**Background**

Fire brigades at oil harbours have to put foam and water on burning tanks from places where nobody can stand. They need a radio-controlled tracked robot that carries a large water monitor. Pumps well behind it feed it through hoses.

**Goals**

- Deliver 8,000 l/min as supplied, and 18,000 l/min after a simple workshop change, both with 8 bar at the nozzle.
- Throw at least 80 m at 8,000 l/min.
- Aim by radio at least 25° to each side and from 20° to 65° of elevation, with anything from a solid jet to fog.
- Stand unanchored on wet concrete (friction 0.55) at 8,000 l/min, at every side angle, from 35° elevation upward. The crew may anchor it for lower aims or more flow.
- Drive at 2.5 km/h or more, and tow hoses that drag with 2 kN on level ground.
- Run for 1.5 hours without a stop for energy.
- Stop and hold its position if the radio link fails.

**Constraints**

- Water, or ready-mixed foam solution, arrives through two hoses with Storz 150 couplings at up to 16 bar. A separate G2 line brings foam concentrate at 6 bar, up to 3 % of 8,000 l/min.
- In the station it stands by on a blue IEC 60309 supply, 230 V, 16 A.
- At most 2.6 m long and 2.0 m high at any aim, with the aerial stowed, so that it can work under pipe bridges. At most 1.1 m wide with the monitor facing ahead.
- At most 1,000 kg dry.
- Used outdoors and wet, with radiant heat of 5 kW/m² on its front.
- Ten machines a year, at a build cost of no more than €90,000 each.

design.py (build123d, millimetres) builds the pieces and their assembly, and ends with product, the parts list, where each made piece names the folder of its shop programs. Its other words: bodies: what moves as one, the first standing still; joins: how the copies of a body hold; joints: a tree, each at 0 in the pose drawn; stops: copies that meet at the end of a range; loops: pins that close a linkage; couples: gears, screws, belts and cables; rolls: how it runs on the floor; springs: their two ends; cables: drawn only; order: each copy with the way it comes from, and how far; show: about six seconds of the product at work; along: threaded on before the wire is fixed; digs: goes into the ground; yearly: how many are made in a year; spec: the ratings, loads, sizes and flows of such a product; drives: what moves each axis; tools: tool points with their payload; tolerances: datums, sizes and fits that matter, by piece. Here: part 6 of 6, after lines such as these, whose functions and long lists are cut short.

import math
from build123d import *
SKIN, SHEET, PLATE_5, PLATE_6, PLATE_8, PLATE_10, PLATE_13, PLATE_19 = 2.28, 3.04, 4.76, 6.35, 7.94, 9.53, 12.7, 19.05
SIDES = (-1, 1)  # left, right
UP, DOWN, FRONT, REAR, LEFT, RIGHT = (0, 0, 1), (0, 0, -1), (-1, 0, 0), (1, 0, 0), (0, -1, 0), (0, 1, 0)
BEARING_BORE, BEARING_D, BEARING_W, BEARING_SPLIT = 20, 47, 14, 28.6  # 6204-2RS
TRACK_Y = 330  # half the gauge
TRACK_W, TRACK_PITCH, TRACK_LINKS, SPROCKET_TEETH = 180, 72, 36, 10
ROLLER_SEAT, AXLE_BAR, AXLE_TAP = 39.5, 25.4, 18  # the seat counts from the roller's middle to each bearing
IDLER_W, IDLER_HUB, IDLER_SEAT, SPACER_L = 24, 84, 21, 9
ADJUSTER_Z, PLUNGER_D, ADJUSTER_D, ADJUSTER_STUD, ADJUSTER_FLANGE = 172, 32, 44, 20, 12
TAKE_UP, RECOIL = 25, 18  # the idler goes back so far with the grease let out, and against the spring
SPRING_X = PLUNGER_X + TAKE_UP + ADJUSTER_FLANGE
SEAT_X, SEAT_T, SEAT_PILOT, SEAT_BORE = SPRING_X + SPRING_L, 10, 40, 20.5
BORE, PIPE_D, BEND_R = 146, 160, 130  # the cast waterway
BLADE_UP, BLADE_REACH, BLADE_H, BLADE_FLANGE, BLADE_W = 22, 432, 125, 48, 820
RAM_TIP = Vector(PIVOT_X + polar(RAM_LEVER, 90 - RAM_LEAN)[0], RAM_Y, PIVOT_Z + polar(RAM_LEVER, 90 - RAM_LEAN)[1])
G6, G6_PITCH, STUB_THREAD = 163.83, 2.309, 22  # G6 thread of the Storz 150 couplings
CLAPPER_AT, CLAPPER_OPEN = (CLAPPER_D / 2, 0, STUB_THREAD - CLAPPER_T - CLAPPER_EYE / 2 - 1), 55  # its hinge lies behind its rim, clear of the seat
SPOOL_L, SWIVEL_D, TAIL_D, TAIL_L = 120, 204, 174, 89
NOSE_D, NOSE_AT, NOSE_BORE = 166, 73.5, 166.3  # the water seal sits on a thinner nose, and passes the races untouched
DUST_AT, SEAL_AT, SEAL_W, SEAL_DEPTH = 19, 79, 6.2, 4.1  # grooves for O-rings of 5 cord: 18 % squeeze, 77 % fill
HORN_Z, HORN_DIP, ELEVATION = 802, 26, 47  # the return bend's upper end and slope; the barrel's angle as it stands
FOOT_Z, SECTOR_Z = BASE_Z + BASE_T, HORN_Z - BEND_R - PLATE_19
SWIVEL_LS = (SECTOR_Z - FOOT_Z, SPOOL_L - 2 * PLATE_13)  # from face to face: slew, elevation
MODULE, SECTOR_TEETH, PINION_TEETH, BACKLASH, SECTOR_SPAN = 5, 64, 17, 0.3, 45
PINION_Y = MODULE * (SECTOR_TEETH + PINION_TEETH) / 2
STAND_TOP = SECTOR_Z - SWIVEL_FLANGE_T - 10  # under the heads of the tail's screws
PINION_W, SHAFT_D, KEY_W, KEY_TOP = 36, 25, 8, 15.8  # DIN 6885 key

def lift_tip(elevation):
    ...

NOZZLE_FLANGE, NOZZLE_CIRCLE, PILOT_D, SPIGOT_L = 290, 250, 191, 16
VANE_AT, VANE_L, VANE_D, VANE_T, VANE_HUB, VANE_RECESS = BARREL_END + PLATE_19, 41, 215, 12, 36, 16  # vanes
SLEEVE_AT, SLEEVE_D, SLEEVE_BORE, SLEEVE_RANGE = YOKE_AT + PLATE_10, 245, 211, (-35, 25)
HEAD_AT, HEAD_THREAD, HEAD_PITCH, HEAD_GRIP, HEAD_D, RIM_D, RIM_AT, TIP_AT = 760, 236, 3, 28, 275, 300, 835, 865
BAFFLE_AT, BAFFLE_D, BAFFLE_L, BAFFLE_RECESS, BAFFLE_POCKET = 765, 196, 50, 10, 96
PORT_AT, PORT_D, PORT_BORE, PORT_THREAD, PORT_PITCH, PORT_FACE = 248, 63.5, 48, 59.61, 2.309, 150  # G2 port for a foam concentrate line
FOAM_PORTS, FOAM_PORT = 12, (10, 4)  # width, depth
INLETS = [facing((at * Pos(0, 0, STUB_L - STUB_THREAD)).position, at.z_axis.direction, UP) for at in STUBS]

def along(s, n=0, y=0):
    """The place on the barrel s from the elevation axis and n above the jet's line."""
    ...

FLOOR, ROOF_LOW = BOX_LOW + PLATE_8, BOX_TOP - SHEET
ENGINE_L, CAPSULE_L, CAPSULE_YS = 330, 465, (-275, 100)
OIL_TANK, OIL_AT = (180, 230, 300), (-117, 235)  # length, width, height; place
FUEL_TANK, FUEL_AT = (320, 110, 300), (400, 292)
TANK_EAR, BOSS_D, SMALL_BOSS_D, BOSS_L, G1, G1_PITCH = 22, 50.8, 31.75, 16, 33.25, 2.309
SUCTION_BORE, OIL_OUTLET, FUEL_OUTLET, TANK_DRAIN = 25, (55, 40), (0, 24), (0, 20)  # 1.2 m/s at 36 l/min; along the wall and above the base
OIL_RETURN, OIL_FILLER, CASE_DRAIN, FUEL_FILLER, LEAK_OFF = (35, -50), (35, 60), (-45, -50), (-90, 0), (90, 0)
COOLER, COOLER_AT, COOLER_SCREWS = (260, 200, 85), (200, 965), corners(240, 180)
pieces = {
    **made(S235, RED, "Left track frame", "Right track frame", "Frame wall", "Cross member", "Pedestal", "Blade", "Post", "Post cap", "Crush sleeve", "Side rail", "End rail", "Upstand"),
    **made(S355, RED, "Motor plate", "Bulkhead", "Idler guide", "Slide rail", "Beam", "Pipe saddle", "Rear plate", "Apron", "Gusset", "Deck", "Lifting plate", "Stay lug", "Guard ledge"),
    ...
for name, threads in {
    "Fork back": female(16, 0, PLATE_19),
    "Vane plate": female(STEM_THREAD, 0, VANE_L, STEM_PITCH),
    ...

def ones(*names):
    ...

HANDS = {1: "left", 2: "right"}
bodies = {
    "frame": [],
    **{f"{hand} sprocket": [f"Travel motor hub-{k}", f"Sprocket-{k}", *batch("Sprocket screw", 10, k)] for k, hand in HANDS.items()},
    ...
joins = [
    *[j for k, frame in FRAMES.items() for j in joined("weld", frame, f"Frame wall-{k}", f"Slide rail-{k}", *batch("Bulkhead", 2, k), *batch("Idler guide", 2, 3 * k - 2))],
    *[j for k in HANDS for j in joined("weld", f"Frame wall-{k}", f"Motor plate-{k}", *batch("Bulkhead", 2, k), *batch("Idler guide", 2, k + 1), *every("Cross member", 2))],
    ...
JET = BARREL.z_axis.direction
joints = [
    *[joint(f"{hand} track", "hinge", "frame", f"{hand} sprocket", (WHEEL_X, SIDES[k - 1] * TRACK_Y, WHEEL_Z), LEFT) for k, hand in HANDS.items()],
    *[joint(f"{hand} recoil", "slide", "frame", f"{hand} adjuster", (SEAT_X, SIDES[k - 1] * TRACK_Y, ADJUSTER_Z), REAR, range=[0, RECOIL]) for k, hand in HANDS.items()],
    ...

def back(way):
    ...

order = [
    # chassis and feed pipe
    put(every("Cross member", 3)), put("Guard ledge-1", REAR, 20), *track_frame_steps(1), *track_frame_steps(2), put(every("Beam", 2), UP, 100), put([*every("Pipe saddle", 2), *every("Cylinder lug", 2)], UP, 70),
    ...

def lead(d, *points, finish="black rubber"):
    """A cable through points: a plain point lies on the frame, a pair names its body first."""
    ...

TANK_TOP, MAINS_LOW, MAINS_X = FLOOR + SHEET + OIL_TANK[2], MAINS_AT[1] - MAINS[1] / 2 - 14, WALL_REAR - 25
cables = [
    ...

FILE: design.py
    lead(18, (-215, 305, COOLER_AT[1] - COOLER[1] / 2), (-214, 300, 838), (-185, 262, 800), (-135, 228, 805), (OIL_AT[0] + OIL_RETURN[0] - 27, OIL_AT[1] + OIL_RETURN[1] + 27, 805)),
    lead(10, *[(FUEL_AT[0], FUEL_AT[1] - y, FLOOR + SHEET + FUEL_OUTLET[1]) for y in (83, 98)], (388, 168, 530), (365, 175, 650), (350, 150, 690), (350, 125, 690)),
    lead(7, (470, CAPSULE_YS[1], 850), (472, 140, 852), (485, 250, 850), *[(FUEL_AT[0] + LEAK_OFF[0], FUEL_AT[1], z) for z in (820, TANK_TOP + BOSS_L + 12)]),  # leak-off
]

product = {
    "name": "Tracked fire-fighting robot with foam and water monitor",
    "yearly": 10,
    "pieces": pieces,
    "bodies": bodies,
    "joins": joins,
    "joints": joints,
    "stops": [{"joint": f"{hand} recoil", "at": at, "between": pair} for k, hand in HANDS.items()
              for at, pair in ((0, [f"Spring nut-{2 * k - 1}", f"Spring seat-{k}"]), (RECOIL, [f"Adjuster barrel-{k}", f"Spring seat-{k}"]))],
    "loops": [{"between": ["blade rod", "blade"], "at": list(RAM_TIP), "axis": list(RIGHT)},
              {"between": ["elevation rod", "barrel"], "at": list(lift_tip(ELEVATION)), "axis": list(RIGHT)}],
    "couples": [{"follows": "pinion", "drive": "slew", "ratio": -SECTOR_TEETH / PINION_TEETH, "between": ones("Slew pinion", "Slew sector")},
                *[{"follows": f"{hand} idler", "drive": f"{hand} track", "between": [f"Idler-{k}", f"Sprocket-{k}"], "belt": f"Rubber track-{k}"} for k, hand in HANDS.items()],
                *[{"follows": f"roller {n}", "drive": f"{hand} track", "between": [f"Roller-{n}", f"Sprocket-{k}"], "belt": f"Rubber track-{k}"} for k, hand in HANDS.items() for n in range(3 * k - 2, 3 * k + 1)]],
    "springs": [{"copy": f"Recoil spring-{k}", "from": ["frame", [SEAT_X, SIDES[k - 1] * TRACK_Y, ADJUSTER_Z]], "to": [f"{hand} adjuster", [SPRING_X, SIDES[k - 1] * TRACK_Y, ADJUSTER_Z]]} for k, hand in HANDS.items()],
    "rolls": {"along": list(FRONT), "wheels": []},
    # Only the travel motors have brakes. A valve holds the blade, and a worm or screw that locks itself each axis of the monitor
    "drives": [
        *[{"joint": f"{hand} track", "by": [f"Travel motor-{k}", f"Travel motor hub-{k}"], "rated": 450, "peak": 510, "speed": 415, "brake": True} for k, hand in HANDS.items()],
        {"joint": "blade", "by": ones("Blade cylinder", "Blade cylinder rod"), "rated": 3300, "peak": 3390, "speed": 10, "brake": True},
        {"joint": "slew", "by": ones("Slew gearmotor", "Slew gearmotor shaft"), "rated": 570, "peak": 800, "speed": 6, "brake": True},
        {"joint": "elevation", "by": ones("Elevation actuator", "Elevation actuator rod"), "rated": 790, "peak": 950, "speed": 3, "brake": True},
        {"joint": "pattern", "by": ones("Sleeve actuator", "Sleeve actuator rod"), "rated": 4000, "peak": 4400, "speed": 6, "brake": True},
    ],
    "tools": [{"on": "Nozzle head-1", "at": list(along(TIP_AT).position), "payload_kg": 25}],  # the water in the barrel and nozzle, taken at the tip
    "digs": ones("Blade", "Cutting edge"),
    "tolerances": {
        **{wheel: {"general": "ISO 2768-mK", "features": [{"at": [0, 0, seat + BEARING_W / 2], "size": [-0.013, 0.012], "ra": 1.6}]} for wheel, seat in (("Idler", IDLER_SEAT), ("Roller", ROLLER_SEAT))},  # 47 N7
        "Roller axle": {"general": "ISO 2768-mK", "features": [{"at": [BEARING_BORE / 2, 0, s * (ROLLER_SEAT + BEARING_W / 2)], "size": "h6", "ra": 0.8} for s in SIDES]},
        "Idler axle": {"general": "ISO 2768-mK", "features": [{"at": [BEARING_BORE / 2, 0, 0], "size": "h6", "ra": 0.8}]},
        "Motor plate": {"general": "ISO 2768-mK", "features": [{"at": [0, 0, PLATE_19 / 2], "size": "H8"}]},
        "Slew pinion": {"general": "ISO 2768-mK", "features": [{"at": [-SHAFT_D / 2, 0, PINION_W / 2], "size": "H7"}]},
        "Stand top": {"general": "ISO 2768-mK", "features": [{"at": [0, y, PLATE_10 / 2], "size": "H8"} for y in (0, PINION_Y)]},
        # the O-rings' bores and spigots
        **{name: {"general": "ISO 2768-mK", "features": [{"at": [0, d / 2, z], "size": "H8", "ra": 1.6}]}
           for name, d, z in (("Nozzle body", PILOT_D, 8), ("Pattern sleeve", SLEEVE_BORE, 100))},
        "Vane plate": {"general": "ISO 2768-mK", "features": [{"at": [0, PILOT_D / 2 - 0.05, VANE_L + 3], "size": "h8"}]},
        "Slew body": {"general": "ISO 2768-fH", "features": [{"at": [0, NOSE_BORE / 2, SWIVEL_LS[0] - SEAL_AT - 3], "size": "H8", "ra": 0.4}, {"at": [0, SWIVEL_D / 2, STAND_TOP - PLATE_10 / 2 - FOOT_Z], "size": "h8"}]},
        "Swivel body": {"general": "ISO 2768-fH", "features": [{"at": [0, NOSE_BORE / 2, SWIVEL_LS[1] - SEAL_AT - 3], "size": "H8", "ra": 0.4}]},
        "Swivel tail": {"general": "ISO 2768-fH", "features": [{"at": [NOSE_D / 2, 0, NOSE_AT + 3], "size": "h8"}]},
    },
    "cables": cables,
    "order": order,
    "show": [{"move": {"roll": SPROCKET_TEETH * TRACK_PITCH, "left track": 360, "right track": 360}, "seconds": 1.8}, {"move": {"blade": BLADE_UP}, "seconds": 0.8}, {"move": {"slew": 28, "elevation": -27, "pattern": 25}, "seconds": 1.2},
             {"move": {"slew": -28, "elevation": 25}, "seconds": 1.6}, {"move": {"slew": 0, "elevation": 0, "pattern": -35}, "seconds": 1.2}],
    "spec": {
        "grams": 900000,
        "volts": 24, "run_hours": 1.5, "use": "vehicle, outdoor, wet",
        "flows": [*[{"of": "water", "bar": 16, "in": list((inlet * Pos(-20, 0, STUB_THREAD + 12)).position), "out": list(along(TIP_AT - 15, 110).position), "open": {f"{hand} clapper": CLAPPER_OPEN}}
                    for inlet, hand in zip(INLETS, HANDS.values())],
                  {"of": "foam concentrate", "bar": 6, "in": list(along(PORT_AT, 10 - PORT_FACE).position), "out": list(along(BAFFLE_AT + BAFFLE_L + FOAM_PORT[1] / 2, BAFFLE_D / 2 - 4).position)}],
        "loads": [{"on": "Elbow-3", "newtons": 12000, "way": list(back(JET)), "at": list(along(BEND_R).position)},  # the jet's reaction at 18,000 l/min, with 8 bar at the nozzle
                  *[{"in": copy, "bar": 16} for copy in ones("Manifold", "Feed pipe", "Return bend", "Barrel", "Nozzle body")]],
    },
}
